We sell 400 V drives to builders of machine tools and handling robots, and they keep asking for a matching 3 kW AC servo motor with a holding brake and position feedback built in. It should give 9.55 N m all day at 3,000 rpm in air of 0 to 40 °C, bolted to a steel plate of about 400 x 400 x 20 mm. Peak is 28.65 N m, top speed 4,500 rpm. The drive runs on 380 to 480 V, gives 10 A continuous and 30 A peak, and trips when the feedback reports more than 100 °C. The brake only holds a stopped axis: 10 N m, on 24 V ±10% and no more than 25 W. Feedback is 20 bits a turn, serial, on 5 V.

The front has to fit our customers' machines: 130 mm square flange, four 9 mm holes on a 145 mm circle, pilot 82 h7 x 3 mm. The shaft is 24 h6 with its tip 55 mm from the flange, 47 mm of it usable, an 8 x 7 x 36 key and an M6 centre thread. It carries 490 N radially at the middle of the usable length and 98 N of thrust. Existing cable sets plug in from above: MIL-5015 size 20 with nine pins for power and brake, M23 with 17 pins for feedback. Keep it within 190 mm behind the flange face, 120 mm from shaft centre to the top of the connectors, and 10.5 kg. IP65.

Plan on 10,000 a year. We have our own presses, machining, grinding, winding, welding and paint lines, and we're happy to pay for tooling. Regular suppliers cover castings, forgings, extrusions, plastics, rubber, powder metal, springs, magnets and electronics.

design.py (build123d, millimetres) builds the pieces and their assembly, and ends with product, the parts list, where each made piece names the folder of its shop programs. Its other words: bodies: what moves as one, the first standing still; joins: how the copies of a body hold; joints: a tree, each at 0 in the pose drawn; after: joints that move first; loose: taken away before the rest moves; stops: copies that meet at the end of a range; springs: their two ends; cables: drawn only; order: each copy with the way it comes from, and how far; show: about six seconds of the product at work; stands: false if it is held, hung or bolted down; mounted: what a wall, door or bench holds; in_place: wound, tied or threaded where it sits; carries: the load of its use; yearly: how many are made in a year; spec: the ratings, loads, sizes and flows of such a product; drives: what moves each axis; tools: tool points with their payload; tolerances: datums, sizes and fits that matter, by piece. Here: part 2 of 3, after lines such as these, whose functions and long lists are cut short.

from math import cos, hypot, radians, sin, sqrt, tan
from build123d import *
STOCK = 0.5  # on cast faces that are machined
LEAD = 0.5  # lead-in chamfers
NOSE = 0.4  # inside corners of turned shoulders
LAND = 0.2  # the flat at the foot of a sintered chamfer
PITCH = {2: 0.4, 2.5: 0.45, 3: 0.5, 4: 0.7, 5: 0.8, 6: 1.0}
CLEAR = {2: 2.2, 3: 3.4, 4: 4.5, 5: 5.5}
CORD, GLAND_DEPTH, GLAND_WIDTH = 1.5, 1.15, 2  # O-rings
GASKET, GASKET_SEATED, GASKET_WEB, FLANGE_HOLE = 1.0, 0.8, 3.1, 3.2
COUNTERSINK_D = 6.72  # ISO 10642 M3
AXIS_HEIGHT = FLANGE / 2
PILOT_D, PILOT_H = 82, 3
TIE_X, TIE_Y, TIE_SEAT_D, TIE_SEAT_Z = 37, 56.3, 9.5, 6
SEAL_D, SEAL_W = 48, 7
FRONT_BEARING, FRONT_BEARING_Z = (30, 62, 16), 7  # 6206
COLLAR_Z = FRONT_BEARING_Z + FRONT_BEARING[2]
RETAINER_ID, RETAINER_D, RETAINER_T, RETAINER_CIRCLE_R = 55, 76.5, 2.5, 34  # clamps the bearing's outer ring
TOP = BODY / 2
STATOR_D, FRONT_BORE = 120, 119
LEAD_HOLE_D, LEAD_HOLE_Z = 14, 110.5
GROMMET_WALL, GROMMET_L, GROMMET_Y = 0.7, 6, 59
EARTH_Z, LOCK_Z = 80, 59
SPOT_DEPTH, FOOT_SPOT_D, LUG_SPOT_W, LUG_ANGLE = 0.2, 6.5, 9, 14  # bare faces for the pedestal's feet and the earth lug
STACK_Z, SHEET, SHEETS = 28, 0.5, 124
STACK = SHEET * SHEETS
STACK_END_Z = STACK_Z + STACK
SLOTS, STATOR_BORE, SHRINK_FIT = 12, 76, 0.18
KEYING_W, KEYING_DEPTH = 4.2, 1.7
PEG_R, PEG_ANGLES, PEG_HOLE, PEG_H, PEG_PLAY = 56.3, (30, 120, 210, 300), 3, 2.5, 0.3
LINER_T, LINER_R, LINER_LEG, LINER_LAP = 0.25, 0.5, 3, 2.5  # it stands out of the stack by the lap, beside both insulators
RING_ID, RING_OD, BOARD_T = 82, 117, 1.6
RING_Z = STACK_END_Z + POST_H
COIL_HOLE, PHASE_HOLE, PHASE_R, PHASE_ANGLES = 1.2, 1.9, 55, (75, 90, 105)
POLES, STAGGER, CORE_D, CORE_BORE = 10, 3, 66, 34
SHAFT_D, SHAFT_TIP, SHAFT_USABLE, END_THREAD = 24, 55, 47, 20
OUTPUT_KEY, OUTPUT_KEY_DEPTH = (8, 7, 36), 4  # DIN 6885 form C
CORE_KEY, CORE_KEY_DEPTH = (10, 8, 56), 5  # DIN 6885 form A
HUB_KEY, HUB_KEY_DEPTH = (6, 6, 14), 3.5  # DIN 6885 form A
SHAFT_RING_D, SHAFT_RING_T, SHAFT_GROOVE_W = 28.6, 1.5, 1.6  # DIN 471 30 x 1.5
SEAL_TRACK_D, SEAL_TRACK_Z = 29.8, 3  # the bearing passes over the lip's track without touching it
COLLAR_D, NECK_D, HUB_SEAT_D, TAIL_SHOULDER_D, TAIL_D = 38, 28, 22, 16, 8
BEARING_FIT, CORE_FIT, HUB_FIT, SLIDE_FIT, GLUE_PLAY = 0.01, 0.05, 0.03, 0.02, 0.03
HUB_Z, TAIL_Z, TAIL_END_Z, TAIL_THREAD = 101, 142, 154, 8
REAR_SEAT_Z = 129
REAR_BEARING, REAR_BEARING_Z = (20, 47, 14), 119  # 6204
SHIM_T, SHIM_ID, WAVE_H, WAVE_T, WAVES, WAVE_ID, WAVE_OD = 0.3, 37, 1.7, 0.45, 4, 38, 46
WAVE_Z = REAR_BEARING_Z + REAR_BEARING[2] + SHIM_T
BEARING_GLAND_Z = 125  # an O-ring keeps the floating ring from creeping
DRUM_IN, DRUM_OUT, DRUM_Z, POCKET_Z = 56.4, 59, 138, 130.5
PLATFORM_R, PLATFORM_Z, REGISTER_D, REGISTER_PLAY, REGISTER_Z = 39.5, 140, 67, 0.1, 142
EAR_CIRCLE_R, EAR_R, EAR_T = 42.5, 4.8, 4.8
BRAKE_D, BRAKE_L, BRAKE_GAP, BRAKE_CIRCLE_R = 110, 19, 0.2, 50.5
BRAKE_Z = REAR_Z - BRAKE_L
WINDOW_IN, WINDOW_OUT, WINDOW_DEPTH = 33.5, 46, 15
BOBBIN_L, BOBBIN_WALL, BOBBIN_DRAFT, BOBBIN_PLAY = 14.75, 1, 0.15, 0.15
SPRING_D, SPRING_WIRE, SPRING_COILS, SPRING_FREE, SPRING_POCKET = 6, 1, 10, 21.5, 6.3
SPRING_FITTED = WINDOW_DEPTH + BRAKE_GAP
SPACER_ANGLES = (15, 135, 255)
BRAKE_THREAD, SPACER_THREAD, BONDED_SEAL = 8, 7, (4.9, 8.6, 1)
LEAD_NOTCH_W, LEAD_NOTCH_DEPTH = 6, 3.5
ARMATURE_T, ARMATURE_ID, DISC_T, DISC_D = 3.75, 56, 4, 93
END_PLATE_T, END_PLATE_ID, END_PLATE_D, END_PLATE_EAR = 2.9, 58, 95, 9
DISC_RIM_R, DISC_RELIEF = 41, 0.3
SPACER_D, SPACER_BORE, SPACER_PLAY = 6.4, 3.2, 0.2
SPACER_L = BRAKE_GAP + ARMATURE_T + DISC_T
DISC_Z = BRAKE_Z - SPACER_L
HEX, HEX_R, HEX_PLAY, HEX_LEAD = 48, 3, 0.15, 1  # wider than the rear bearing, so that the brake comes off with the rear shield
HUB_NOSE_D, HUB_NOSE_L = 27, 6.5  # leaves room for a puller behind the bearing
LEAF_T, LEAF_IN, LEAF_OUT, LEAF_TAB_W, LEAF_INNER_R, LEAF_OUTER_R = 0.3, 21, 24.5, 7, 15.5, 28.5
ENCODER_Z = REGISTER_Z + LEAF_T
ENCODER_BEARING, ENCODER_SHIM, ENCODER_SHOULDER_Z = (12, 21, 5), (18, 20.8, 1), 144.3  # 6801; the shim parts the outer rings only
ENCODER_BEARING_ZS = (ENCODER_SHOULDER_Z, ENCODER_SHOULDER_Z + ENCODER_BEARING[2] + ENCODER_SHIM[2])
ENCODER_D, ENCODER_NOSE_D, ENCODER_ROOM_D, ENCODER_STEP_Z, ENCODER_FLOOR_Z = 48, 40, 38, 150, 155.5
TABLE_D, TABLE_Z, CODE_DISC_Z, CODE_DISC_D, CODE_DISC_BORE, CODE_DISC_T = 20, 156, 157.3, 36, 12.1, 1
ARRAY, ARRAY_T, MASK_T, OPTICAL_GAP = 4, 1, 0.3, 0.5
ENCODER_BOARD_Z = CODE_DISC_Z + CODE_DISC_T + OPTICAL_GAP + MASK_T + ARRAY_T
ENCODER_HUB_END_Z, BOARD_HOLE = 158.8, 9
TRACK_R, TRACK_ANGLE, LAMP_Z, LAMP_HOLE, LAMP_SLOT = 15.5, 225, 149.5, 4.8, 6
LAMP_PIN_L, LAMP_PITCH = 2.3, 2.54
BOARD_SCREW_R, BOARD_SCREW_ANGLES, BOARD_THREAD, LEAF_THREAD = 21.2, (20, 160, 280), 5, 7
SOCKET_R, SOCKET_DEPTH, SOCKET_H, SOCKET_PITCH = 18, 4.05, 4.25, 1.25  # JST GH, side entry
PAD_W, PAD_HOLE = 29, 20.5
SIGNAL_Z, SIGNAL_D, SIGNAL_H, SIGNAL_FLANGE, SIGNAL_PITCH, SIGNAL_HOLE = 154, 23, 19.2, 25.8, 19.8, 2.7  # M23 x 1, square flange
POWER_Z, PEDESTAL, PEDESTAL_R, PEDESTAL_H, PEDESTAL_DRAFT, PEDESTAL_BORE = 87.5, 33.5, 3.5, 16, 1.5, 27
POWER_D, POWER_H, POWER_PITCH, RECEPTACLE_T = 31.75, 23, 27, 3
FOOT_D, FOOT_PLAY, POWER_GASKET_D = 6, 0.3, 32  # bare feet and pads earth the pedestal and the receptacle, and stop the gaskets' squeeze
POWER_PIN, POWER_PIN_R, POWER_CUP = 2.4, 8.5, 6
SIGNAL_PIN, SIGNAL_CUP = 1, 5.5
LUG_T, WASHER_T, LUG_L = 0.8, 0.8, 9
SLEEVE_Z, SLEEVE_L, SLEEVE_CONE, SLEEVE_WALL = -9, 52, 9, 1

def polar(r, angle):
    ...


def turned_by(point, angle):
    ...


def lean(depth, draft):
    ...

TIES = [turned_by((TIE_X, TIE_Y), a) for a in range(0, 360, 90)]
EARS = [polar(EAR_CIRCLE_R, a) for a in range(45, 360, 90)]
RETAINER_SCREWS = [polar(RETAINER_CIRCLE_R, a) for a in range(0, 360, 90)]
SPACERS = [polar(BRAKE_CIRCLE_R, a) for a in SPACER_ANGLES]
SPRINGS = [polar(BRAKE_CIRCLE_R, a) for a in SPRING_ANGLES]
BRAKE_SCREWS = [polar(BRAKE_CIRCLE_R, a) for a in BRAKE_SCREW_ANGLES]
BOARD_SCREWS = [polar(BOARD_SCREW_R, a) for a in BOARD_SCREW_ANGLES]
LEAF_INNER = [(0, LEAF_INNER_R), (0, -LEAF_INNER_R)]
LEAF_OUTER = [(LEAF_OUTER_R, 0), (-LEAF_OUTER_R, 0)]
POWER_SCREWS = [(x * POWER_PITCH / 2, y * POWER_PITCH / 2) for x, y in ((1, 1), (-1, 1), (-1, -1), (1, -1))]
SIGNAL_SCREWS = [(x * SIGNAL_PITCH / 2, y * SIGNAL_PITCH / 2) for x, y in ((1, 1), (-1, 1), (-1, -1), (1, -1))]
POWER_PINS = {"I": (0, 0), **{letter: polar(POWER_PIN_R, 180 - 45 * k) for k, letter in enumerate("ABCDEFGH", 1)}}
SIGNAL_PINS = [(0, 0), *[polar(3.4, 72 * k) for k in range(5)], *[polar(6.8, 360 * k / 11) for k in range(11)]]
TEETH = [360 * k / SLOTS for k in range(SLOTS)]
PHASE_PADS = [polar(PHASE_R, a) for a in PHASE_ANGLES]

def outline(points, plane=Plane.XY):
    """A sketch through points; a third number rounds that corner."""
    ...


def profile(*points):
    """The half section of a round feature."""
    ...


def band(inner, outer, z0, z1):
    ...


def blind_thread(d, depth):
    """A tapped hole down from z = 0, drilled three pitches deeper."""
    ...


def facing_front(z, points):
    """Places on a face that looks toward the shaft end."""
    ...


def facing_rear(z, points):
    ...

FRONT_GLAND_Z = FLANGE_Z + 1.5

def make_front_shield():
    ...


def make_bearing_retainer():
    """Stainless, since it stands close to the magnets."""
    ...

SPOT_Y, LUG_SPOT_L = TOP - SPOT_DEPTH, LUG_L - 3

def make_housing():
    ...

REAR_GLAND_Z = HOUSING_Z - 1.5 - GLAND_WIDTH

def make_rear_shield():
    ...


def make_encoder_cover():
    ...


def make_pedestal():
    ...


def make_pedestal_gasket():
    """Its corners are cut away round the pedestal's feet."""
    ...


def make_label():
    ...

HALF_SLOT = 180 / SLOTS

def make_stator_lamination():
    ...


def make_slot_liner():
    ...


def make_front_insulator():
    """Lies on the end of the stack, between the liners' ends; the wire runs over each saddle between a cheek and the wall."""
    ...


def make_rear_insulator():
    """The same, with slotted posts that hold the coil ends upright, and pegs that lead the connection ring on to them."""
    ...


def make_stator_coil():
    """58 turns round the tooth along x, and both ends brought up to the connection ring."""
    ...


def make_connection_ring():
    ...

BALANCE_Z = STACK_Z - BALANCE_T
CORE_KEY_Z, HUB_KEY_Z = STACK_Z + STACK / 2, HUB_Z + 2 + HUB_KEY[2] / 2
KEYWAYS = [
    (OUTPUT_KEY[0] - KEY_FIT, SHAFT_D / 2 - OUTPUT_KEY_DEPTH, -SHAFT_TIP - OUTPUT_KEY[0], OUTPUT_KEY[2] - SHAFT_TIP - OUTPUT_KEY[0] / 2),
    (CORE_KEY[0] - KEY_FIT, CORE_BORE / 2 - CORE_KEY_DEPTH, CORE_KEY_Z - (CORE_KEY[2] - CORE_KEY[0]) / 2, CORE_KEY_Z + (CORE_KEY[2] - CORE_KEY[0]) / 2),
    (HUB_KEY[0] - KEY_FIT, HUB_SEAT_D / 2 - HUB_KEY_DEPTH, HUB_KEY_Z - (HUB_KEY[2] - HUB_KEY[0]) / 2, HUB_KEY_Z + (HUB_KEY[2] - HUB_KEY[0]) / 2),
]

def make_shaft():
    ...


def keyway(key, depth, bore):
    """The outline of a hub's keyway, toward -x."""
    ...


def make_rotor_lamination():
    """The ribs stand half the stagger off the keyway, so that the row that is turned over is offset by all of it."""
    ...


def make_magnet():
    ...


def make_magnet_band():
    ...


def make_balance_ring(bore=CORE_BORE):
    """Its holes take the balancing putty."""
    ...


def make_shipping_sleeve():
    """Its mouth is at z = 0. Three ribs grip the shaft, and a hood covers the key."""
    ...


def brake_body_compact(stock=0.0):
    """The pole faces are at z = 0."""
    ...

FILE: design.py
def make_brake_body():
    with BuildPart() as body:
        add(brake_body_compact())
        with Locations(facing_front(0, SPRINGS)):
            Hole(SPRING_POCKET / 2, WINDOW_DEPTH)
        with BuildSketch():
            with Locations((0, BRAKE_CIRCLE_R)):
                Rectangle(LEAD_NOTCH_W, BRAKE_D / 2 - WINDOW_OUT + 2)
        extrude(amount=LEAD_NOTCH_DEPTH, mode=Mode.SUBTRACT)
        with Locations(facing_front(0, SPACERS)):
            add(blind_thread(3, SPACER_THREAD), mode=Mode.SUBTRACT)
        with Locations(facing_rear(BRAKE_L, BRAKE_SCREWS)):
            add(blind_thread(4, BRAKE_THREAD), mode=Mode.SUBTRACT)
    return body.part


BOBBIN_IN, BOBBIN_OUT = WINDOW_IN + BOBBIN_PLAY, WINDOW_OUT - BOBBIN_PLAY
BOBBIN_ROOT = BOBBIN_WALL + BOBBIN_DRAFT
BOBBIN_CORE = BOBBIN_IN + BOBBIN_ROOT


def make_brake_bobbin():
    with BuildPart() as bobbin:
        revolve(profile(
            (BOBBIN_IN + BOBBIN_DRAFT, 0), (BOBBIN_OUT, 0), (BOBBIN_OUT, BOBBIN_WALL), (BOBBIN_CORE, BOBBIN_ROOT), (BOBBIN_CORE, BOBBIN_L - BOBBIN_ROOT),
            (BOBBIN_OUT, BOBBIN_L - BOBBIN_WALL), (BOBBIN_OUT, BOBBIN_L), (BOBBIN_IN, BOBBIN_L)))
    return bobbin.part


def make_brake_coil():
    with BuildPart() as coil:
        revolve(band(BOBBIN_CORE, BOBBIN_OUT - 0.3, BOBBIN_ROOT, BOBBIN_L - BOBBIN_ROOT))
    return coil.part


def make_brake_spring():
    return tube(SPRING_D - 2 * SPRING_WIRE, SPRING_D, SPRING_FITTED)


def make_brake_armature():
    """Three notches slide on the spacers and pass the torque to them."""
    notch = SPACER_D + SPACER_PLAY
    with BuildPart() as armature:
        with BuildSketch():
            Circle(BRAKE_D / 2)
            Circle(ARMATURE_ID / 2, mode=Mode.SUBTRACT)
            with PolarLocations(BRAKE_CIRCLE_R + notch / 2, len(SPACER_ANGLES), SPACER_ANGLES[0]):
                SlotCenterToCenter(notch, notch, mode=Mode.SUBTRACT)
        extrude(amount=ARMATURE_T)
    return armature.part


def make_brake_end_plate():
    """Its three ears stand between the coil ends, and the phase leads pass outside its rim."""
    with BuildPart() as plate:
        with BuildSketch() as blank:
            Circle(END_PLATE_D / 2)
            with PolarLocations(BRAKE_CIRCLE_R - END_PLATE_EAR / 2, len(SPACER_ANGLES), SPACER_ANGLES[0]):
                SlotCenterToCenter(END_PLATE_EAR, END_PLATE_EAR)
            fillet([v for v in blank.vertices() if abs(hypot(v.X, v.Y) - END_PLATE_D / 2) < 0.01 and min(hypot(v.X - x, v.Y - y) for x, y in SPACERS) < END_PLATE_EAR], 2.5)
            Circle(END_PLATE_ID / 2, mode=Mode.SUBTRACT)
        extrude(amount=END_PLATE_T)
        with Locations(facing_front(0, SPACERS)):
            CounterSinkHole(CLEAR[3] / 2, COUNTERSINK_D / 2, counter_sink_angle=90)
    return plate.part


def make_brake_spacer():
    return tube(SPACER_BORE, SPACER_D, SPACER_L)


def hexagon(across, corner):
    return [(*polar(across / sqrt(3), a), corner) for a in range(0, 360, 60)]


def friction_disc_blank():
    """Only the rim rubs, so that the springs work at the largest radius."""
    thickness, web_r = DISC_T + STOCK, DISC_RIM_R - DISC_RELIEF
    with BuildPart() as blank:
        revolve(profile(
            (0, DISC_RELIEF), (web_r, DISC_RELIEF), (DISC_RIM_R, 0), (DISC_D / 2, 0), (DISC_D / 2 - lean(thickness, 1), thickness),
            (DISC_RIM_R + STOCK, thickness), (web_r, DISC_T - DISC_RELIEF), (0, DISC_T - DISC_RELIEF)))
        extrude(outline(hexagon(HEX - STOCK, HEX_R)), thickness, taper=1, mode=Mode.SUBTRACT)
    return blank.part


def make_friction_disc():
    with BuildPart() as disc:
        add(friction_disc_blank())
        split(bisect_by=Plane.XY.offset(DISC_T), keep=Keep.BOTTOM)
        extrude(outline(hexagon(HEX + HEX_PLAY, HEX_R)), DISC_T, mode=Mode.SUBTRACT)
    return disc.part


HUB_L = REAR_BEARING_Z - HUB_Z
HUB_HEX_L, HUB_CORNER = HUB_L - HUB_NOSE_L - HEX_LEAD, HEX_R + 1
HUB_KEYWAY = keyway(HUB_KEY, HUB_KEY_DEPTH, HUB_SEAT_D)


def make_brake_hub(stock=0.0):
    """Its nose is the shoulder of the rear bearing."""
    bore, foot = HUB_SEAT_D - 2 * stock, HUB_SEAT_D / 2 + LAND
    with BuildPart() as hub:
        extrude(outline(hexagon(HEX + 2 * stock, HUB_CORNER + stock)), HUB_HEX_L)
        extrude(outline(hexagon(HEX - 2 * LAND, HUB_CORNER - LAND), Plane.XY.offset(HUB_HEX_L)), HEX_LEAD, taper=45)
        revolve(band(0, HUB_NOSE_D / 2, 0, HUB_L))
        revolve(profile((0, 0), (foot + LEAD, 0), (foot, LEAD), (bore / 2, LEAD), (bore / 2, HUB_L), (0, HUB_L)), mode=Mode.SUBTRACT)
        extrude(outline(HUB_KEYWAY), HUB_L, dir=(0, 0, 1), mode=Mode.SUBTRACT)
    return hub.part


# ===================================================================== Encoder

ENCODER_SEAT_R = (ENCODER_BEARING[1] + GLUE_PLAY) / 2
ENCODER_OUTSIDE = [
    (ENCODER_NOSE_D / 2 - LEAD, ENCODER_Z), (ENCODER_NOSE_D / 2, ENCODER_Z + LEAD), (ENCODER_NOSE_D / 2, ENCODER_STEP_Z, NOSE),
    (ENCODER_D / 2 - LEAD, ENCODER_STEP_Z), (ENCODER_D / 2, ENCODER_STEP_Z + LEAD), (ENCODER_D / 2, ENCODER_BOARD_Z),
]
ENCODER_BORE = [
    (ENCODER_ROOM_D / 2, ENCODER_BOARD_Z), (ENCODER_ROOM_D / 2, ENCODER_FLOOR_Z, NOSE), (ENCODER_SEAT_R + 0.3, ENCODER_FLOOR_Z),
    (ENCODER_SEAT_R, ENCODER_FLOOR_Z - 0.3), (ENCODER_SEAT_R, ENCODER_BEARING_ZS[0], NOSE), (ENCODER_SEAT_R - 1, ENCODER_BEARING_ZS[0]), (ENCODER_SEAT_R - 1, ENCODER_Z),
]
LAMP = polar(TRACK_R, TRACK_ANGLE)


def make_encoder_body():
    with BuildPart() as body:
        revolve(profile(*ENCODER_OUTSIDE, *ENCODER_BORE))
        # The lamp's seat, and the way out for its leads
        with Locations(LAMP):
            Hole(LAMP_HOLE / 2, 2 * ENCODER_BOARD_Z)
        with BuildSketch(Plane.XY.offset(ENCODER_Z)):
            with PolarLocations(TRACK_R + LAMP_SLOT, 1, TRACK_ANGLE):
                SlotCenterToCenter(2 * LAMP_SLOT, LAMP_SLOT)
        extrude(amount=LAMP_Z - ENCODER_Z, mode=Mode.SUBTRACT)
        with Locations(facing_front(ENCODER_Z, LEAF_INNER)):
            add(blind_thread(3, LEAF_THREAD), mode=Mode.SUBTRACT)
        with Locations(facing_rear(ENCODER_BOARD_Z, BOARD_SCREWS)):
            add(blind_thread(2, BOARD_THREAD), mode=Mode.SUBTRACT)
    return body.part


JOURNAL_R = (ENCODER_BEARING[0] - GLUE_PLAY) / 2
JOURNAL_END_Z = ENCODER_BEARING_ZS[1] + ENCODER_BEARING[2]
ENCODER_HUB_FRONT = [
    (JOURNAL_R - 0.3, TAIL_Z), (JOURNAL_R, TAIL_Z + 0.3), (JOURNAL_R, JOURNAL_END_Z), (JOURNAL_R + 1, JOURNAL_END_Z),
    (JOURNAL_R + 1, TABLE_Z), (TABLE_D / 2, TABLE_Z), (TABLE_D / 2, CODE_DISC_Z),
]
ENCODER_HUB_REAR = [(JOURNAL_R - 0.3, ENCODER_HUB_END_Z), (JOURNAL_R, ENCODER_HUB_END_Z - 0.3), (JOURNAL_R, CODE_DISC_Z)]
ENCODER_HUB_BORE = [(TAIL_D / 2 + LEAD, TAIL_Z), (TAIL_D / 2, TAIL_Z + LEAD), (TAIL_D / 2, TAIL_END_Z + 0.5), (CLEAR[4] / 2, TAIL_END_Z + 0.5)]


def make_encoder_hub():
    with BuildPart() as hub:
        revolve(profile(*ENCODER_HUB_FRONT, *ENCODER_HUB_REAR[::-1], (CLEAR[4] / 2, ENCODER_HUB_END_Z), *ENCODER_HUB_BORE[::-1]))
    return hub.part


def make_encoder_spring_plate():
    """A thin ring: stiff against turning, soft along the axis."""
    with BuildPart() as plate:
        with BuildSketch() as blank:
            Circle(LEAF_OUT)
            SlotCenterToCenter(2 * LEAF_OUTER_R, LEAF_TAB_W)
            Circle(LEAF_IN, mode=Mode.SUBTRACT)
            with PolarLocations((LEAF_INNER_R + LEAF_IN - 1) / 2 + 0.5, 2, 90):
                SlotCenterToCenter(LEAF_IN - LEAF_INNER_R, LEAF_TAB_W - 1)
            roots = [v for v in blank.vertices() if abs(v.Y) > 1 and round(hypot(v.X, v.Y), 2) in (LEAF_IN, LEAF_OUT)]
            fillet(roots, 1)
            with Locations(LEAF_INNER + LEAF_OUTER):
                Circle(CLEAR[3] / 2, mode=Mode.SUBTRACT)
        extrude(amount=LEAF_T)
    return plate.part


def make_encoder_board():
    with BuildPart() as board:
        revolve(band(BOARD_HOLE / 2, ENCODER_D / 2, 0, BOARD_T))
        with Locations(BOARD_SCREWS):
            Hole(CLEAR[2] / 2)
    return board.part


# =============================================================== Bought parts


def tube(inner, outer, length):
    with BuildPart() as part:
        revolve(band(inner / 2, outer / 2, 0, length))
    return part.part


def chip(side, thickness):
    with BuildPart() as part:
        Box(side, side, thickness, align=(Align.CENTER, Align.CENTER, Align.MIN))
    return part.part


def bearing_rings(bore, outside, width):
    """Inner and outer ring."""
    middle, c = (bore + 0.32 * (outside - bore)) / 2, 0.3
    with BuildPart() as inner:
        revolve(profile((bore / 2 + c, 0), (middle, 0), (middle, width), (bore / 2 + c, width), (bore / 2, width - c), (bore / 2, c)))
    with BuildPart() as outer:
        gap = middle + (outside - bore) / 100
        revolve(profile((gap, 0), (outside / 2 - c, 0), (outside / 2, c), (outside / 2, width - c), (outside / 2 - c, width), (gap, width)))
    return inner.part, outer.part


def shank(d, length):
    return [(d / 2, 0.6 * PITCH[d] - length), (d / 2 - 0.6 * PITCH[d], -length), (0, -length)]


def socket_screw(d, length, head, key, top):
    with BuildPart() as screw:
        revolve(profile(*head, *shank(d, length)))
        with BuildSketch(Plane.XY.offset(top)):
            RegularPolygon(key / 2, 6, major_radius=False)
        extrude(amount=-0.55 * d, mode=Mode.SUBTRACT)
    return screw.part


def make_cap_screw(d, length):
    r, key = {4: (3.5, 3), 5: (4.25, 4)}[d]
    return socket_screw(d, length, [(0, d), (0.9 * r, d), (r, 0.9 * d), (r, 0), (d / 2, 0)], key, d)


def make_button_screw(length):
    return socket_screw(2.5, length, [(0, 1.4), (0.95, 1.4), (2.35, 0.6, 1), (2.35, 0), (1.25, 0)], 1.5, 1.4)


def make_countersunk_screw(length):
    return socket_screw(3, length, [(0, 0), (COUNTERSINK_D / 2, 0), (1.5, 1.5 - COUNTERSINK_D / 2)], 2, 0)


def make_set_screw(length):
    return socket_screw(4, length, [(0, 0), (2, 0)], 2, 0)


def make_pan_screw(d, length):
    r, h = {2: (2, 1.6), 3: (2.8, 2.4), 4: (4, 3.1)}[d]
    with BuildPart() as screw:
        revolve(profile((0, h), (r, h, 0.55 * h), (r, 0), (d / 2, 0), *shank(d, length)))
        with BuildSketch(Plane.XY.offset(h)):
            Rectangle(d, d / 4)
            Rectangle(d / 4, d)
        extrude(amount=-0.55 * h, mode=Mode.SUBTRACT)
    return screw.part


def make_key(width, height, length, square_end=False):
    """Lies on z = 0, along x."""
    with BuildPart() as key:
        with BuildSketch():
            SlotOverall(length, width)
            if square_end:
                Rectangle(length / 2, width, align=(Align.MAX, Align.CENTER))
        extrude(amount=height)
        chamfer(key.faces().sort_by(Axis.Z)[-1].edges(), 0.3)
    return key.part


def make_retaining_ring(seat, free, thickness):
    """seat: the groove's diameter; free: that of the ring's other edge."""
    way = 1 if free > seat else -1
    with BuildPart() as ring:
        with BuildSketch():
            Circle(max(seat, free) / 2)
            Circle(min(seat, free) / 2, mode=Mode.SUBTRACT)
            eyes = [turned_by((seat / 2 + way * 2.9, side * 3.6), 90) for side in (-1, 1)]
            with Locations(eyes):
                Circle(2.2)
                Circle(1, mode=Mode.SUBTRACT)
            Rectangle(2, max(seat, free), align=(Align.CENTER, Align.MIN), mode=Mode.SUBTRACT)
        extrude(amount=thickness)
    return ring.part


def make_wave_washer():
    """One turn with a gap, as fitted."""
    rise, steps = (WAVE_H - WAVE_T) / 2, 12 * WAVES
    with BuildPart() as washer:
        for k in range(steps + 1):
            angle = 356 * k / steps
            with BuildSketch(Plane.XZ.rotated((0, 0, angle))):
                with Locations(((WAVE_ID + WAVE_OD) / 4, WAVE_H / 2 + rise * sin(radians(WAVES * angle)))):
                    Rectangle((WAVE_OD - WAVE_ID) / 2, WAVE_T)
        loft()
    return washer.part


def make_o_ring(bore):
    with BuildPart() as ring:
        Torus((bore + CORD) / 2, CORD / 2)
    return ring.part


def make_oil_seal():
    """The closed steel face is at z = 0."""
    lip, rim = SEAL_TRACK_D / 2, SEAL_D / 2
    with BuildPart() as seal:
        revolve(profile(
            (lip + 0.6, 0), (rim, 0, 0.6), (rim, SEAL_W - LEAD), (rim - LEAD, SEAL_W), (rim - 1.5, SEAL_W), (rim - 1.5, 1.5), (lip + 2.4, 1.5),
            (lip + 2.4, SEAL_W - 1), (lip + 0.8, SEAL_W - 1), (lip - 0.1, SEAL_W - 2.2), (lip + 1, 2.5)))
    return seal.part


def receptacle(flange, corner, screws, hole, barrel, height, rear, pins, pin):
    """The flange stands on z = 0; the insert is moulded into the shell."""
    mouth, insert_z = barrel / 2 - 2, height / 3
    with BuildPart() as shell:
        with BuildSketch():
            RectangleRounded(flange, flange, corner)
        extrude(amount=RECEPTACLE_T)
        revolve(profile((0, -3), (rear / 2, -3), (rear / 2, 1), (barrel / 2, 1), (barrel / 2, height - 0.7), (barrel / 2 - 0.7, height), (mouth, height), (mouth, insert_z), (0, insert_z)))
        with Locations((-mouth, 0, insert_z)):
            Box(2.4, 2, height - insert_z - 2, align=(Align.CENTER, Align.CENTER, Align.MIN))
        with Locations(screws):
            Hole(hole / 2)
        with Locations(pins):
            Hole(pin / 2)
    return shell.part


def make_power_receptacle():
    return receptacle(PEDESTAL, PEDESTAL_R, POWER_SCREWS, FLANGE_HOLE, POWER_D, POWER_H, PEDESTAL_BORE - 1, [*POWER_PINS.values()], POWER_PIN)


def make_encoder_receptacle():
    return receptacle(SIGNAL_FLANGE, 3, SIGNAL_SCREWS, SIGNAL_HOLE, SIGNAL_D, SIGNAL_H, PAD_HOLE - 0.5, SIGNAL_PINS, SIGNAL_PIN)


def make_contact(d, cup, height):
    with BuildPart() as pin:
        revolve(profile((0, -cup), (0.7 * d, -cup), (0.7 * d, -3), (d / 2, -3), (d / 2, height - 3, 0.4 * d), (0, height - 3)))
    return pin.part


def make_receptacle_gasket(flange, corner, screws, hole, bore):
    with BuildPart() as gasket:
        with BuildSketch():
            RectangleRounded(flange, flange, corner)
            Circle(bore / 2, mode=Mode.SUBTRACT)
            with Locations(screws):
                Circle(hole / 2, mode=Mode.SUBTRACT)
        extrude(amount=GASKET)
    return gasket.part


def make_earth_lug():
    with BuildPart() as lug:
        with BuildSketch():
            Circle(4)
            Rectangle(LUG_L, 3.4, align=(Align.MIN, Align.CENTER))
            Circle(4.3 / 2, mode=Mode.SUBTRACT)
        extrude(amount=LUG_T)
        with BuildSketch(Plane.YZ.offset(LUG_L)):
            with Locations((0, 1.7)):
                Circle(1.6)
        extrude(amount=-4)
    return lug.part


def make_encoder_lamp():
    """A TO-46 can with a collimating lens; the top of its flange is at z = 0."""
    with BuildPart() as lamp:
        revolve(profile((0, -0.3), (2.7, -0.3), (2.7, 0), (2.35, 0), (2.35, 5), (2, 5), (2, 6.3, 1.2), (0, 6.3)))
        with GridLocations(1, LAMP_PITCH, 1, 2):
            Box(0.45, 0.45, LAMP_PIN_L, align=(Align.CENTER, Align.CENTER, Align.MAX))
    return lamp.part


def make_socket(ways):
    """Stands on z = 0 and opens toward +x. The latch keys the plug."""
    with BuildPart() as socket:
        Box(SOCKET_DEPTH, (ways - 1) * SOCKET_PITCH + 4.5, SOCKET_H, align=(Align.CENTER, Align.CENTER, Align.MIN))
        add(make_plug(ways), mode=Mode.SUBTRACT)
    return socket.part


def make_plug(ways):
    span = (ways - 1) * SOCKET_PITCH
    with BuildPart() as plug:
        with Locations((1 - SOCKET_DEPTH / 2, 0, 0.5)):
            Box(SOCKET_DEPTH, span + 2, 2.2, align=(Align.MIN, Align.CENTER, Align.MIN))
            Box(SOCKET_DEPTH, span, 3.2, align=(Align.MIN, Align.CENTER, Align.MIN))
        with Locations((SOCKET_DEPTH / 2, 0, 0.1)):
            Box(1.5, span + 2.5, SOCKET_H - 0.1, align=(Align.MIN, Align.CENTER, Align.MIN))
    return plug.part


# ==================================================================== Assembly

MOTOR = Pos(0, 0, AXIS_HEIGHT) * Plane.YZ.location
OVER = Rot(180, 0, 0)
PEDESTAL_Y = TOP + GASKET_SEATED
POWER_Y = PEDESTAL_Y + PEDESTAL_H + GASKET_SEATED
SIGNAL_Y = PLATFORM_R + GASKET_SEATED
SQUEEZE = (GASKET + GASKET_SEATED) / 2
BOBBIN_Z = BRAKE_Z + WINDOW_DEPTH - BOBBIN_L
BOARD_TOP_Z = ENCODER_BOARD_Z + BOARD_T
PLUG_END_R = SOCKET_R + SOCKET_DEPTH / 2 + 1.5
POLE_ANGLES = [360 * (k + 0.5) / POLES for k in range(POLES)]


def along(z, turn=0, spot=(0, 0)):
    """A place on or beside the axis."""
    return MOTOR * Pos(*spot, z) * Rot(0, 0, turn)


def on_top(z, height, spot=(0, 0)):
    """An upright place above the axis."""
    return Pos(z + spot[0], spot[1], AXIS_HEIGHT + height)


def key_place(z, floor):
    return Pos(z, -floor, AXIS_HEIGHT) * Rot(90, 0, 0)


if __name__ == "__main__":
    stator_lamination, rotor_lamination = make_stator_lamination(), make_rotor_lamination()
    liner, coil, magnet = make_slot_liner(), make_stator_coil(), make_magnet()
    balance_ring, spring, spacer = make_balance_ring(), make_brake_spring(), make_brake_spacer()
    front_inner, front_outer = bearing_rings(*FRONT_BEARING)
    rear_inner, rear_outer = bearing_rings(*REAR_BEARING)
    small_inner, small_outer = bearing_rings(*ENCODER_BEARING)
    m5x16, m4x10, m2_5x8, m3x16 = make_cap_screw(5, 16), make_cap_screw(4, 10), make_button_screw(8), make_countersunk_screw(16)
    m3x10 = make_countersunk_screw(10)
    m3x25, m3x6, m2x6, bonded_seal = make_pan_screw(3, 25), make_pan_screw(3, 6), make_pan_screw(2, 6), tube(*BONDED_SEAL)
    power_contact, signal_contact = make_contact(POWER_PIN, POWER_CUP, POWER_H), make_contact(SIGNAL_PIN, SIGNAL_CUP, SIGNAL_H)
    rotor_places = [along(STACK_Z + k * SHEET) if k < SHEETS / 2 else along(STACK_Z + (k + 1) * SHEET) * OVER for k in range(SHEETS)]
    magnet_places = [along(STACK_Z + row * STACK / 2, a + STAGGER * (0.5 - row)) for row in (0, 1) for a in POLE_ANGLES]
    data_socket, lamp_socket = along(BOARD_TOP_Z, 90) * Pos(SOCKET_R, 0), along(BOARD_TOP_Z, TRACK_ANGLE) * Pos(SOCKET_R, 0)

    assembly = Compound(children=[
        MOTOR * make_housing(),  # Housing-1
        MOTOR * make_front_shield(),  # Front shield-1
        MOTOR * make_rear_shield(),  # Rear shield-1
        MOTOR * make_encoder_cover(),  # Encoder cover-1
        *[along(TIE_SEAT_Z, 0, p) * OVER * m5x16 for p in TIES],  # Tie screw
        *[along(REAR_SEAT_Z, 0, p) * m5x16 for p in TIES],  # Tie screw
        *[along(PLATFORM_Z + EAR_T, 0, p) * m4x10 for p in EARS],  # Cover screw
        along(FRONT_GLAND_Z + GLAND_WIDTH / 2) * make_o_ring(116.5),  # Front O-ring-1
        along(REAR_GLAND_Z + GLAND_WIDTH / 2) * make_o_ring(117.5),  # Rear O-ring-1

        along(PLATFORM_Z + GLAND_DEPTH / 2) * make_o_ring(67.5),  # Cover O-ring-1
        along(-PILOT_H) * make_oil_seal(),  # Oil seal-1
        on_top(LOCK_Z, TOP) * make_label(),  # Label-1

        *[along(STACK_Z + k * SHEET) * stator_lamination for k in range(SHEETS)],  # Stator lamination
        *[along(STACK_Z - LINER_LAP, a + HALF_SLOT) * liner for a in TEETH],  # Slot liner
        along(STACK_Z, 2 * PEG_ANGLES[0]) * OVER * make_front_insulator(),  # Front insulator-1
        along(STACK_END_Z) * make_rear_insulator(),  # Rear insulator-1
        *[along(STACK_Z + STACK / 2, a) * coil for a in TEETH],  # Stator coil
        along(RING_Z) * make_connection_ring(),  # Connection ring-1
        on_top(LOCK_Z, STATOR_D / 2 - KEYING_DEPTH + 6) * make_set_screw(6),  # Stator lock screw-1

        MOTOR * make_shaft(),  # Shaft-1
        key_place(OUTPUT_KEY[2] / 2 - SHAFT_TIP, KEYWAYS[0][1]) * make_key(*OUTPUT_KEY, square_end=True),  # Output key-1
        key_place(CORE_KEY_Z, KEYWAYS[1][1]) * make_key(*CORE_KEY),  # Core key-1
        key_place(HUB_KEY_Z, KEYWAYS[2][1]) * make_key(*HUB_KEY),  # Hub key-1
        *[place * rotor_lamination for place in rotor_places],  # Rotor lamination
        *[place * magnet for place in magnet_places],  # Magnet
        along(STACK_Z) * make_magnet_band(),  # Magnet band-1
        *[along(z) * balance_ring for z in (BALANCE_Z, STACK_END_Z)],  # Balance ring
        along(FRONT_BEARING_Z) * front_inner,  # Front bearing inner ring-1
        along(FRONT_BEARING_Z) * front_outer,  # Front bearing outer ring-1
        along(COLLAR_Z) * make_bearing_retainer(),  # Bearing retainer-1
        *[along(COLLAR_Z + RETAINER_T, 0, p) * m3x10 for p in RETAINER_SCREWS],  # Retainer screw
        along(FRONT_BEARING_Z - SHAFT_RING_T) * make_retaining_ring(SHAFT_RING_D, 35.6, SHAFT_RING_T),  # Shaft retaining ring-1
        along(REAR_BEARING_Z) * rear_inner,  # Rear bearing inner ring-1
        along(REAR_BEARING_Z) * rear_outer,  # Rear bearing outer ring-1
        along(BEARING_GLAND_Z + GLAND_WIDTH / 2) * make_o_ring(46.5),  # Bearing O-ring-1
        along(WAVE_Z - SHIM_T) * tube(SHIM_ID, REAR_BEARING[1] - 0.2, SHIM_T),  # Bearing shim-1
        along(WAVE_Z) * make_wave_washer(),  # Wave washer-1
        along(SLEEVE_Z) * make_shipping_sleeve(),  # Shipping sleeve-1

        along(BRAKE_Z) * make_brake_body(),  # Brake body-1
        along(BOBBIN_Z) * make_brake_bobbin(),  # Brake bobbin-1
        along(BOBBIN_Z) * make_brake_coil(),  # Brake coil-1
        *[along(BRAKE_Z - BRAKE_GAP, 0, p) * spring for p in SPRINGS],  # Brake spring
        along(DISC_Z + DISC_T) * make_brake_armature(),  # Brake armature-1
        along(DISC_Z) * make_friction_disc(),  # Friction disc-1
        along(DISC_Z - END_PLATE_T) * make_brake_end_plate(),  # Brake end plate-1
        *[along(DISC_Z, 0, p) * spacer for p in SPACERS],  # Brake spacer
        *[along(DISC_Z - END_PLATE_T, 0, p) * OVER * m3x16 for p in SPACERS],  # End plate screw, thread lock
        *[along(DRUM_Z, 0, p) * bonded_seal for p in BRAKE_SCREWS],  # Sealing washer
        *[along(DRUM_Z + BONDED_SEAL[2], 0, p) * m4x10 for p in BRAKE_SCREWS],  # Brake screw
        along(HUB_Z) * make_brake_hub(),  # Brake hub-1

        MOTOR * make_encoder_body(),  # Encoder body-1
        MOTOR * make_encoder_hub(),  # Encoder hub-1
        *[along(z) * small_inner for z in ENCODER_BEARING_ZS],  # Encoder bearing inner ring
        *[along(z) * small_outer for z in ENCODER_BEARING_ZS],  # Encoder bearing outer ring
        along(ENCODER_SHOULDER_Z + ENCODER_BEARING[2]) * tube(*ENCODER_SHIM),  # Encoder shim-1
        along(CODE_DISC_Z) * tube(CODE_DISC_BORE, CODE_DISC_D, CODE_DISC_T),  # Encoder disc-1
        along(LAMP_Z, TRACK_ANGLE, LAMP) * make_encoder_lamp(),  # Encoder lamp-1
        along(ENCODER_BOARD_Z) * make_encoder_board(),  # Encoder board-1
        along(ENCODER_BOARD_Z - ARRAY_T, TRACK_ANGLE, LAMP) * chip(ARRAY, ARRAY_T),  # Photodiode array-1
        along(ENCODER_BOARD_Z - ARRAY_T - MASK_T, TRACK_ANGLE, LAMP) * chip(ARRAY - 0.5, MASK_T),  # Encoder mask-1
        data_socket * make_socket(5),  # Data socket-1
        data_socket * make_plug(5),  # Data plug-1
        lamp_socket * make_socket(2),  # Lamp socket-1
        lamp_socket * make_plug(2),  # Lamp plug-1
        *[along(BOARD_TOP_Z, 0, p) * m2x6 for p in BOARD_SCREWS],  # Board screw
        along(REGISTER_Z) * make_encoder_spring_plate(),  # Encoder spring plate-1
        *[along(REGISTER_Z, 0, p) * OVER * m3x6 for p in LEAF_INNER],  # Spring plate screw
        *[along(ENCODER_Z, 0, p) * m3x6 for p in LEAF_OUTER],  # Spring plate screw
        along(ENCODER_HUB_END_Z) * m4x10,  # Encoder centre screw, thread lock-1

        on_top(LEAD_HOLE_Z, GROMMET_Y) * tube(LEAD_HOLE_D - 2 * GROMMET_WALL, LEAD_HOLE_D, GROMMET_L),  # Lead grommet-1
        on_top(POWER_Z, PEDESTAL_Y - SQUEEZE) * make_pedestal_gasket(),  # Pedestal gasket-1
        on_top(POWER_Z, PEDESTAL_Y) * make_pedestal(),  # Pedestal-1
        on_top(POWER_Z, POWER_Y - SQUEEZE) * tube(PEDESTAL_BORE, POWER_GASKET_D, GASKET),  # Power gasket-1
        on_top(POWER_Z, POWER_Y) * make_power_receptacle(),  # Power receptacle-1
        *[on_top(POWER_Z, POWER_Y, p) * power_contact for p in POWER_PINS.values()],  # Power contact
        *[on_top(POWER_Z, POWER_Y + RECEPTACLE_T, p) * m3x25 for p in POWER_SCREWS],  # Pedestal screw
        on_top(SIGNAL_Z, SIGNAL_Y - SQUEEZE) * make_receptacle_gasket(SIGNAL_FLANGE, 3, SIGNAL_SCREWS, SIGNAL_HOLE, PAD_HOLE),  # Signal gasket-1
        on_top(SIGNAL_Z, SIGNAL_Y) * make_encoder_receptacle(),  # Signal receptacle-1
        *[on_top(SIGNAL_Z, SIGNAL_Y, p) * signal_contact for p in SIGNAL_PINS],  # Signal contact
        *[on_top(SIGNAL_Z, SIGNAL_Y + RECEPTACLE_T, p) * m2_5x8 for p in SIGNAL_SCREWS],  # Receptacle screw
        on_top(EARTH_Z, SPOT_Y) * Rot(0, 0, LUG_ANGLE) * make_earth_lug(),  # Earth lug-1
        on_top(EARTH_Z, SPOT_Y + LUG_T) * tube(4.3, 8, WASHER_T),  # Earth washer-1
        on_top(EARTH_Z, SPOT_Y + LUG_T + WASHER_T) * make_pan_screw(4, 6),  # Earth screw-1
    ])

# ===================================================================== Product


def copies(piece, count, first=1):
    return [f"{piece}-{k}" for k in range(first, first + count)]


def made(piece, material, finish, **more):
    return {piece: {"folder": piece.lower().replace(" ", "_"), "material": material, "finish": finish, **more}}


def bought(piece, name, material, finish, grams, **more):
    return {piece: {"bought": name, "material": material, "finish": finish, "grams": grams, **more}}


def point(z, x=0, y=0):
    """A point of the motor in the product's frame."""
    return [z, x, AXIS_HEIGHT + y]


def put(names, way, travel, **more):
    return {"put": [names] if isinstance(names, str) else names, "from": way, "travel": travel, **more}


def radial(angle):
    return [0, *polar(1, angle)]


def stacked(names):
    return [{"put": names[:1]}, *[put(name, REAR, 5) for name in names[1:]]]


def lead(d, colour, *corners):
    """An insulated wire through corners, bent at three diameters."""
    bends = FilletPolyline(*map(tuple, corners), radius=3 * d).wire().order_edges()
    stations = [(bends[0], 0), *[(edge, t) for edge in bends for t in ((1,) if edge.geom_type == GeomType.LINE else (0.5, 1))]]
    return {"d": d, "finish": colour + " plastic", "through": [["frame", list(edge @ t), list(edge % t)] for edge, t in stations]}


def seat(d, z, size, position=0.03, ra=1.6):
    """A round fit of a piece, on the side away from the keyways."""
    return {"at": [d / 2, 0, z], "size": size, "position": position, "ra": ra}


def level(r, z, place, angle=0):
    return {"at": [*polar(r, angle), z], "place": place}


def flats(across, z, place):
    """The six faces of a hexagon."""
    return [level(across / 2, z, place, angle) for angle in range(30, 360, 60)]


def drawing(piece, datums, *features):
    return {piece: {"general": "ISO 2768-mK", "datums": [[r, 0, z] for r, z in datums], "features": list(features)}}


REAR, FRONT, UP = [1, 0, 0], [-1, 0, 0], [0, 0, 1]
STATOR_SHEETS, ROTOR_SHEETS = copies("Stator lamination", SHEETS), copies("Rotor lamination", SHEETS)
MAGNETS, COILS, LINERS = copies("Magnet", 2 * POLES), copies("Stator coil", SLOTS), copies("Slot liner", SLOTS)
INSULATORS = ["Front insulator-1", "Rear insulator-1"]
BRAKE_SPRINGS, BRAKE_SPACERS = copies("Brake spring", len(SPRINGS)), copies("Brake spacer", len(SPACERS))
POWER_CONTACTS, SIGNAL_CONTACTS = copies("Power contact", len(POWER_PINS)), copies("Signal contact", len(SIGNAL_PINS))
POWER_PLUG = "circular receptacle, MIL-5015 shell 20, compact flange, conductive black zinc-nickel, 9 removable crimp pins, 500 V 23 A"
SIGNAL_PLUG = "circular receptacle M23, 17 pins, 125 V 7 A"
FRONT_BALLS = "deep-groove ball bearing 6206-2Z C3, 30 x 62 x 16"
REAR_BALLS = "deep-groove ball bearing 6204-2RZ C3, sealed, 20 x 47 x 14"
BLACK = "black paint"
POWER_WIRE, BRAKE_WIRE, SIGNAL_WIRE, LAMP_WIRE = 2, 1.2, 0.9, 0.6  # over the ETFE insulation
# The leads lie coiled in the pedestal, so that the receptacle lifts clear while their crimped pins are clipped in or out.
# For each pin: the height of the first bend, the corners (rearward of the pedestal's axis, across, height), the height of the last bend
SERVICE_LOOPS = {
    "F": (5.5, [(6, 7, 8), (0, 11, 5), (-10.5, 11, 0), (-12, 1, 7.5), (-11, -9, 2.5)], 7.5),
    "I": (16, [(8, 2, 5.5), (-0.5, 10.5, 1.5), (-13.5, 3.5, 2), (-11.5, -7, 2.5), (0, -15.5, 1.5)], 7),
    "B": (4, [(9.5, -3, 4), (3, -14.5, 7.5), (-10.5, -8, 7), (-13, 2, 10.5), (-9.5, 10, 2.5)], 8),
    "G": (6, [(3.5, 9.5, 10.5), (-4, 12, 9), (-12.5, 3, 14), (-8, -11, 11), (4.5, -12, 14), (1, -2.5, 7.5)], 7.5),
    "H": (2, [(15, -5.5, 9.5), (-2.5, -12, 9), (-11, -2.5, 11), (-7, 11, 7.5), (7, 10, 9), (-1, 1, 9)], 6.5),
    "E": (1.5, [(8, -15.5, 2.5), (-3.5, -7, 1), (-13, -2.5, 8), (-0.5, 9.5, 9)], -0.5),
}
EARTH_STRAIGHT = 10.5  # from the lug to the first corner


def service_loop(pin, z, x):
    """From above a place on the housing, round the pedestal's bore and up to a pin."""
    (first, corners, last), (depth, across) = SERVICE_LOOPS[pin], POWER_PINS[pin]
    corners = [*corners, (depth, across, last), (depth, across, POWER_Y - POWER_CUP - TOP)]
    return [point(z, x, TOP + first), *[point(POWER_Z + rearward, side, TOP + height) for rearward, side, height in corners]]


def phase_lead(colour, pad, side, pin):
    """From the connection ring through the housing's lead hole and the pedestal's tail."""
    turn_z, across = RING_Z + BOARD_T + 3 * POWER_WIRE + 0.1, side * (POWER_WIRE + 0.4)
    gather = [point(turn_z, across, PHASE_R + 2)] if side else []
    return lead(POWER_WIRE, colour, point(RING_Z + BOARD_T, *pad), point(turn_z, *pad), *gather, *service_loop(pin, turn_z, across))


def earth_lead(colour, pin):
    (depth, across), (far, aside) = polar(LUG_L, LUG_ANGLE), polar(LUG_L + EARTH_STRAIGHT, LUG_ANGLE)
    return lead(POWER_WIRE, colour, point(EARTH_Z + depth, across, TOP + SERVICE_LOOPS[pin][0]), *service_loop(pin, EARTH_Z + far, aside))


def brake_lead(colour, side, pin):
    """From the coil through the notch in the brake body, and up behind the phase leads."""
    notch_z, hole_z = BRAKE_Z + 2, LEAD_HOLE_Z + 4
    return lead(
        BRAKE_WIRE, colour, point(notch_z, side, BOBBIN_OUT - 0.3), point(notch_z, side, BRAKE_D / 2), point(hole_z, side, BRAKE_D / 2 + 3.5),
        *service_loop(pin, hole_z, side))


def signal_lead(colour, way, pin):
    """From the data plug to the signal receptacle, with a service loop round the encoder's rim."""
    (depth, across), r = SIGNAL_PINS[pin], ENCODER_D / 2 + 4.5 - way * (SIGNAL_WIRE + 0.3)
    plug_z, pin_z, loop = BOARD_TOP_Z + SOCKET_H / 2, SIGNAL_Z + depth, [polar(r, a) for a in (60, 30)]
    return lead(
        SIGNAL_WIRE, colour, point(plug_z, way * SOCKET_PITCH, PLUG_END_R), point(plug_z, way * SOCKET_PITCH, r), *[point(plug_z, *p) for p in loop], *[point(pin_z, *p) for p in loop[::-1]],
        point(pin_z, across, sqrt(r**2 - across**2)), point(pin_z, across, SIGNAL_Y - SIGNAL_CUP))


def lamp_lead(colour, side):
    """From the lamp out through its slot and round the encoder's rim to the lamp plug."""
    slot_z, plug_z, rim = LAMP_Z - 5, BOARD_TOP_Z + SOCKET_H / 2, ENCODER_D / 2 + 2
    corners = (
        (LAMP_Z - LAMP_PIN_L, TRACK_R, LAMP_PITCH), (slot_z, TRACK_R, LAMP_PITCH), (slot_z, rim, SOCKET_PITCH), (plug_z, rim, SOCKET_PITCH), (plug_z, PLUG_END_R, SOCKET_PITCH))
    return lead(LAMP_WIRE, colour, *[point(z, *turned_by((r, side * apart / 2), TRACK_ANGLE)) for z, r, apart in corners])


product = {
    "name": "AC servo motor, 3 kW, with holding brake",
    "yearly": 10000,
    "pieces": {
        **made("Housing", "aluminium 6063-T6", BLACK),
        **made("Front shield", "aluminium A380", "aluminium", inside=BLACK),  # painted black but for its machined faces
        **made("Bearing retainer", "stainless steel 304", "stainless steel"),
        **made("Rear shield", "aluminium A380", BLACK),
        **made("Encoder cover", "aluminium A380", BLACK),
        **made("Pedestal", "aluminium A380", BLACK),
        **made("Pedestal gasket", "rubber NBR", "black rubber"),
        **made("Label", "PET", "#9a9a9a plastic"),
        **made("Shipping sleeve", "LDPE", "#d8d8d8 plastic", flexible=True),
        **made("Stator lamination", "electrical steel M400-50A", "steel"),
        **made("Slot liner", "PET", "#e8e2c8 plastic"),
        **made("Front insulator", "PBT-GF30 V0", "#ded6bc plastic"),
        **made("Rear insulator", "PBT-GF30 V0", "#ded6bc plastic"),
        **made("Connection ring", "FR4", "green plastic"),
        **made("Shaft", "steel C45", "steel"),
        **made("Rotor lamination", "electrical steel M400-50A", "steel"),
        **made("Balance ring", "sintered bronze", "sintered bronze"),
        **made("Brake body", "sintered steel", "steel"),  # a soft-magnetic, carbon-free iron grade
        **made("Brake bobbin", "PBT-GF30 V0", "#ded6bc plastic"),
        **made("Brake spring", "spring steel", "steel"),
        **made("Brake armature", "steel DC01", "steel"),
        **made("Friction disc", "bakelite", "#5a4632 plastic"),  # phenolic lining with fibres and fillers, friction 0.35, and 0.28 at least
        **made("Brake end plate", "steel DC01", "steel"),
        **made("Brake spacer", "sintered steel", "steel"),
        **made("Brake hub", "sintered steel", "steel"),
        **made("Encoder body", "aluminium 6061-T6", "aluminium"),
        **made("Encoder hub", "stainless steel 303", "stainless steel"),
        **made("Encoder spring plate", "stainless spring steel 301", "stainless steel", flexible=True),
        **made("Encoder board", "FR4", "green plastic"),
        **bought("Stator coil", "enamelled copper wire 0.9 mm, class F, 58 turns, 0.28 ohm, 4.9 A", "copper", "copper", 59),
        **bought("Brake coil", "enamelled copper wire 0.375 mm, 770 turns: 24 V 19 W for the 10 N m holding brake", "copper", "copper", 190),
        **bought("Magnet", "NdFeB N45SH arc magnet 20.2 x 31 x 4, nickel plated", "NdFeB", "nickel", 16.4),
        **bought("Magnet band", "aramid tape 0.3 mm, wound wet with epoxy", "aramid fabric", "#c9b25a plastic", 6, flexible=True),
        **bought("Front bearing inner ring", FRONT_BALLS, "steel", "steel", 60),
        **bought("Front bearing outer ring", FRONT_BALLS, "steel", "steel", 140),
        **bought("Rear bearing inner ring", REAR_BALLS, "steel", "steel", 32),
        **bought("Rear bearing outer ring", REAR_BALLS, "steel", "steel", 74),
        "Encoder bearing inner ring": {"bought": "BEARING 6801"},
        "Encoder bearing outer ring": {"bought": "BEARING 6801"},
        **bought("Encoder shim", "shim ring 18 x 21 x 1", "steel", "steel", 0.7),
        **bought("Shaft retaining ring", "circlip DIN 471 30 x 1.5", "spring steel", "blackened steel", 3.5, flexible=True),
        **bought("Bearing shim", "shim ring 37 x 47 x 0.3", "steel", "steel", 1.5),
        **bought("Wave washer", "gap-type wave spring 38 x 46 x 0.45, 4 waves, free height 3.5, 81 N/mm, 145 N as fitted", "spring steel", "blackened steel", 1.9, flexible=True),
        **bought("Oil seal", "radial shaft seal 30 x 48 x 7 NBR, steel case", "rubber NBR", "zinc steel", 14),
        **bought("Output key", "parallel key DIN 6885 C 8 x 7 x 36", "steel", "steel", 15),
        **bought("Core key", "parallel key DIN 6885 A 10 x 8 x 56", "steel", "steel", 34),
        **bought("Hub key", "parallel key DIN 6885 A 6 x 6 x 14", "steel", "steel", 3.6),
        "Front O-ring": {"bought": "ORING 116.5x1.5"},
        "Rear O-ring": {"bought": "ORING 117.5x1.5"},
        "Bearing O-ring": {"bought": "ORING 46.5x1.5"},
        "Cover O-ring": {"bought": "ORING 67.5x1.5"},
        **bought("Encoder disc", "glass code disc 36 x 12.1 x 1, 1024 lines, index and pole tracks", "glass", "clear", 2.3),
        **bought("Encoder mask", "glass slit reticle 3.5 x 3.5 x 0.3", "glass", "clear", 0.01),
        **bought("Encoder lamp", "infrared encoder LED, TO-46 with collimating lens, 850 nm, 20 mA, rated 125 C", "steel", "nickel", 0.35),
        **bought("Photodiode array", "optical encoder sensor, QFN-16, 3.3 V, rated 125 C", "plastic", "black plastic", 0.05),
        **bought("Data socket", "JST SM05B-GHS-TB socket, 1 A, rated 105 C", "PA6", "white plastic", 0.2),
        **bought("Data plug", "JST GHR-05V-S keyed plug, 1 A, rated 105 C", "PA6", "white plastic", 0.1),
        **bought("Lamp socket", "JST SM02B-GHS-TB socket, 1 A, rated 105 C", "PA6", "white plastic", 0.1),
        **bought("Lamp plug", "JST GHR-02V-S keyed plug, 1 A, rated 105 C", "PA6", "white plastic", 0.05),
        **bought("Power receptacle", POWER_PLUG, "aluminium", BLACK, 26),
        **bought("Power contact", POWER_PLUG, "brass", "brass", 1.2),
        **bought("Signal receptacle", SIGNAL_PLUG, "aluminium", "#3c3c38 paint", 15),
        **bought("Signal contact", SIGNAL_PLUG, "brass", "brass", 0.2),
        **bought("Power gasket", "flat sealing ring 27 x 32 x 1, NBR", "rubber NBR", "black rubber", 0.3),
        **bought("Signal gasket", "flange gasket of the M23 receptacle, NBR 1 mm", "rubber NBR", "black rubber", 0.4),
        **bought("Earth lug", "ring terminal M4 for 1.5 mm2, tinned copper", "copper", "zinc steel", 0.6),
        **bought("Earth washer", "serrated lock washer DIN 6798 A 4.3", "spring steel", "zinc steel", 0.1),
        **bought("Sealing washer", "bonded seal M4, 4.9 x 8.6 x 1, steel ring with a self-centring NBR lip", "steel", "zinc steel", 0.2),
        **bought("Lead grommet", "silicone sleeve 12.6 x 14 x 6", "silicone", "white plastic", 0.2),
        "Earth screw": {"bought": "ISO7045 M4x6"},
        # All screws below are pre-coated to DIN 267-27; the coat locks them, and seals the tapped holes that run into the case
        "Tie screw": {"bought": "ISO4762 M5x16", "finish": "blackened steel"},
        "Cover screw": {"bought": "ISO4762 M4x10", "finish": "blackened steel"},
        "Brake screw": {"bought": "ISO4762 M4x10", "finish": "blackened steel"},
        "Encoder centre screw, thread lock": {"bought": "ISO4762 M4x10"},
        "Stator lock screw": {"bought": "ISO4026 M4x6"},
        "End plate screw, thread lock": {"bought": "ISO10642 M3x16"},
        "Retainer screw": {"bought": "ISO10642 M3x10"},
        "Pedestal screw": {"bought": "ISO7045 M3x25", "finish": "blackened steel"},
        "Receptacle screw": {"bought": "ISO7380 M2.5x8", "finish": "blackened steel"},
        "Spring plate screw": {"bought": "ISO7045 M3x6"},
        "Board screw": {"bought": "ISO7045 M2x6"},
    },
    "bodies": {
        "frame": ["Housing-1"],
        "rotor": [
            "Shaft-1", "Output key-1", "Core key-1", "Hub key-1", *ROTOR_SHEETS, *MAGNETS, "Magnet band-1", *copies("Balance ring", 2),
            "Front bearing inner ring-1", "Shaft retaining ring-1", "Rear bearing inner ring-1", "Brake hub-1",
            "Encoder hub-1", *copies("Encoder bearing inner ring", 2), "Encoder disc-1", "Encoder centre screw, thread lock-1"],
        "armature": ["Brake armature-1"],
        "friction disc": ["Friction disc-1"],
        "sleeve": ["Shipping sleeve-1"],
    },
    "joins": [
        # Both stacks are bonded by their varnish, and the rotor core is pressed on. The stator is shrunk into the housing, which is heated to 150 C
        # With the case at 105 C the shrink fit still holds 300 N m, and it lets go above 140 C
        *[[a, b, "glue"] for sheets in (STATOR_SHEETS, ROTOR_SHEETS) for a, b in zip(sheets, sheets[1:])],
        *[[sheet, "Housing-1", "press"] for sheet in STATOR_SHEETS],
        *[[sheet, "Shaft-1", "press"] for sheet in ROTOR_SHEETS],
        # The winding is impregnated, which bonds liners, insulators and coils to each other and to the whole stack
        *[[name, sheet, "glue"] for name, sheet in zip(INSULATORS, (STATOR_SHEETS[0], STATOR_SHEETS[-1]))],
        *[[liner, coil, "glue"] for liner, coil in zip(LINERS, COILS)],
        *[[coil, name, "tie"] for name in INSULATORS for coil in COILS],
        *[[coil, "Connection ring-1", "solder"] for coil in COILS],
        *[[name, ROTOR_SHEETS[SHEETS // 4 + k // POLES * SHEETS // 2], "glue"] for k, name in enumerate(MAGNETS)],
        *[["Magnet band-1", name, "glue"] for name in MAGNETS],
        *[[name, "Shaft-1", "press"] for name in (
            "Output key-1", "Core key-1", "Hub key-1", *copies("Balance ring", 2), "Brake hub-1", "Front bearing inner ring-1", "Rear bearing inner ring-1")],
        ["Shaft retaining ring-1", "Shaft-1", "snap"],
        ["Oil seal-1", "Front shield-1", "press"],
        ["Bearing O-ring-1", "Rear bearing outer ring-1", "press"],  # only the rubber's squeeze; the ring still floats along the axis
        ["Label-1", "Housing-1", "glue"],
        ["Lead grommet-1", "Housing-1", "glue"],
        ["Brake coil-1", "Brake bobbin-1", "tie"],
        ["Brake bobbin-1", "Brake body-1", "glue"],
        # The outer rings are bonded against shoulder and shim; the front inner ring is pushed toward the rear one with 10 N while its bond cures
        *[[name, "Encoder hub-1", "glue"] for name in copies("Encoder bearing inner ring", 2)],
        *[[name, "Encoder body-1", "glue"] for name in copies("Encoder bearing outer ring", 2)],
        # The disc's track is centred within 0.005 under a camera before its bond is cured; the board stores what error is left
        ["Encoder disc-1", "Encoder hub-1", "glue"],
        ["Encoder lamp-1", "Encoder body-1", "glue"],
        ["Encoder mask-1", "Photodiode array-1", "glue"],
        *[[name, "Encoder board-1", "solder"] for name in ("Photodiode array-1", "Data socket-1", "Lamp socket-1")],
        # Both plugs hold by their latches, and come out by hand
        ["Data plug-1", "Data socket-1", "press"],
        ["Lamp plug-1", "Lamp socket-1", "press"],
    ],
    "joints": [
        {"name": "shaft", "type": "hinge", "on": "frame", "moves": "rotor", "at": point(0), "axis": FRONT, "after": {"brake": BRAKE_GAP}},
        # The springs close the brake with 460 N: 14 N m, and 10 N m with the weakest springs and lining.
        # At 21.6 V the coil, 120 C hot, pulls 810 N across the new gap, and still opens a gap that has worn to 0.36
        {"name": "brake", "type": "slide", "on": "frame", "moves": "armature", "at": point(BRAKE_Z), "axis": REAR, "range": [0, BRAKE_GAP]},
        {"name": "disc float", "type": "slide", "on": "rotor", "moves": "friction disc", "at": point(DISC_Z), "axis": REAR, "range": [0, BRAKE_GAP], "after": {"brake": BRAKE_GAP}},
        {"name": "sleeve", "type": "slide", "on": "frame", "moves": "sleeve", "at": point(SLEEVE_Z), "axis": FRONT, "range": [0, 70], "loose": True},
    ],
    "stops": [
        {"joint": "brake", "at": 0, "between": ["Brake armature-1", "Friction disc-1"]},
        {"joint": "brake", "at": BRAKE_GAP, "between": ["Brake armature-1", "Brake body-1"]},
        {"joint": "disc float", "at": 0, "between": ["Friction disc-1", "Brake end plate-1"]},
        {"joint": "disc float", "at": BRAKE_GAP, "between": ["Friction disc-1", "Brake armature-1"]},
    ],
    "springs": [
        {"copy": name, "from": ["frame", point(BRAKE_Z + WINDOW_DEPTH, *spot)], "to": ["armature", point(BRAKE_Z - BRAKE_GAP, *spot)]}
        for name, spot in zip(BRAKE_SPRINGS, SPRINGS)
    ],
    # With magnets at 110 C the air gap gives 10.3 N m at 9.8 A and 29.4 N m at 30 A, of which iron, seal and bearings take 0.3.
    "drives": [{"joint": "shaft", "by": ["Stator coil-1", "Magnet band-1"], "rated": 9.55, "peak": 28.65, "speed": 4500 * 6, "brake": True}],
    # The payload is the rated radial load of 490 N, at the middle of the shaft end
    "tools": [{"on": "Shaft-1", "at": point(SHAFT_USABLE / 2 - SHAFT_TIP), "payload_kg": 50}],
    # All supplies come from the external drive, whose stop circuit cuts the phases and the brake's 24 V.
    # Phases: 3 x 400 V, 9.8 A, 30 A peak, pins F, I, B; 1.5 mm2 leads to the connection ring and its twelve coils.
    # Earth: pin E; a 1.5 mm2 lead to the lug on a bare face of the housing. The pedestal and the receptacle's shell are clamped on it metal to metal.
    # Brake: 24 V, 0.8 A, pins G and H, from the drive's relay and suppressor; two 0.5 mm2 leads to the coil.
    # Encoder: 5 V (0.15 A at most) red, 0 V black, data + blue, data - white and shield grey, to ways 1 to 5 of the data plug. The board feeds the lamp with 20 mA.
    # The drive guards the winding by its current and time, and stops when the encoder reports more than 100 C.
    "cables": [
        *[phase_lead(*row) for row in zip(("red", "white", "black"), PHASE_PADS, (1, 0, -1), "FIB")],
        earth_lead("#9ab52a", "E"),
        brake_lead("yellow", 1, "G"),
        brake_lead("blue", -1, "H"),
        *[signal_lead(*row) for row in zip(("red", "black", "blue", "white", "grey"), (2, 1, 0, -1, -2), (11, 10, 3, 9, 2))],
        lamp_lead("red", -1),
        lamp_lead("black", 1),
    ],
    "order": [
        {"put": ["Housing-1"]},
        {"group": "stator", "steps": [
            *stacked(STATOR_SHEETS),
            put(LINERS, REAR, 70),
            put("Front insulator-1", FRONT, 15),
            put("Rear insulator-1", REAR, 15),
            {"put": COILS, "in_place": "wound"},
            put("Connection ring-1", REAR, 10)]},
        put("@stator", REAR, 110),
        put("Stator lock screw-1", UP, 15),
        put("Lead grommet-1", UP, 10),
        {"group": "rotor", "steps": [
            {"put": ["Shaft-1"]},
            put("Balance ring-1", REAR, 130),
            put("Core key-1", radial(180), 15),
            {"group": "core", "steps": stacked(ROTOR_SHEETS)},
            put("@core", REAR, 130),
            put("Balance ring-2", REAR, 65),
            *[put(name, radial(POLE_ANGLES[k % POLES]), 15) for k, name in enumerate(MAGNETS)],
            {"put": ["Magnet band-1"], "in_place": "wound"},
            put("Hub key-1", radial(180), 15),
            put("Brake hub-1", REAR, 55),
            put(["Rear bearing inner ring-1", "Rear bearing outer ring-1"], REAR, 40)]},
        {"group": "front end", "steps": [
            {"put": ["Front shield-1"]},
            put(["Front bearing inner ring-1", "Front bearing outer ring-1"], REAR, 25),
            put("Bearing retainer-1", REAR, 10),
            put(copies("Retainer screw", 4), REAR, 15),
            put("@rotor", REAR, 90),
            put("Shaft retaining ring-1", FRONT, 65),
            put("Front O-ring-1", REAR, 140)]},
        put("@front end", FRONT, 145),
        put(copies("Tie screw", 4), FRONT, 25),
        {"group": "brake", "steps": [
            {"put": ["Brake body-1"]},
            {"group": "brake winding", "steps": [{"put": ["Brake bobbin-1"]}, {"put": ["Brake coil-1"], "in_place": "wound"}]},
            put("@brake winding", FRONT, 15),
            put(BRAKE_SPRINGS, FRONT, 15),
            put(BRAKE_SPACERS, FRONT, 10),
            put("Brake armature-1", FRONT, 15),
            put("Friction disc-1", FRONT, 15),
            put("Brake end plate-1", FRONT, 15),
            put(copies("End plate screw, thread lock", 3), FRONT, 20)]},
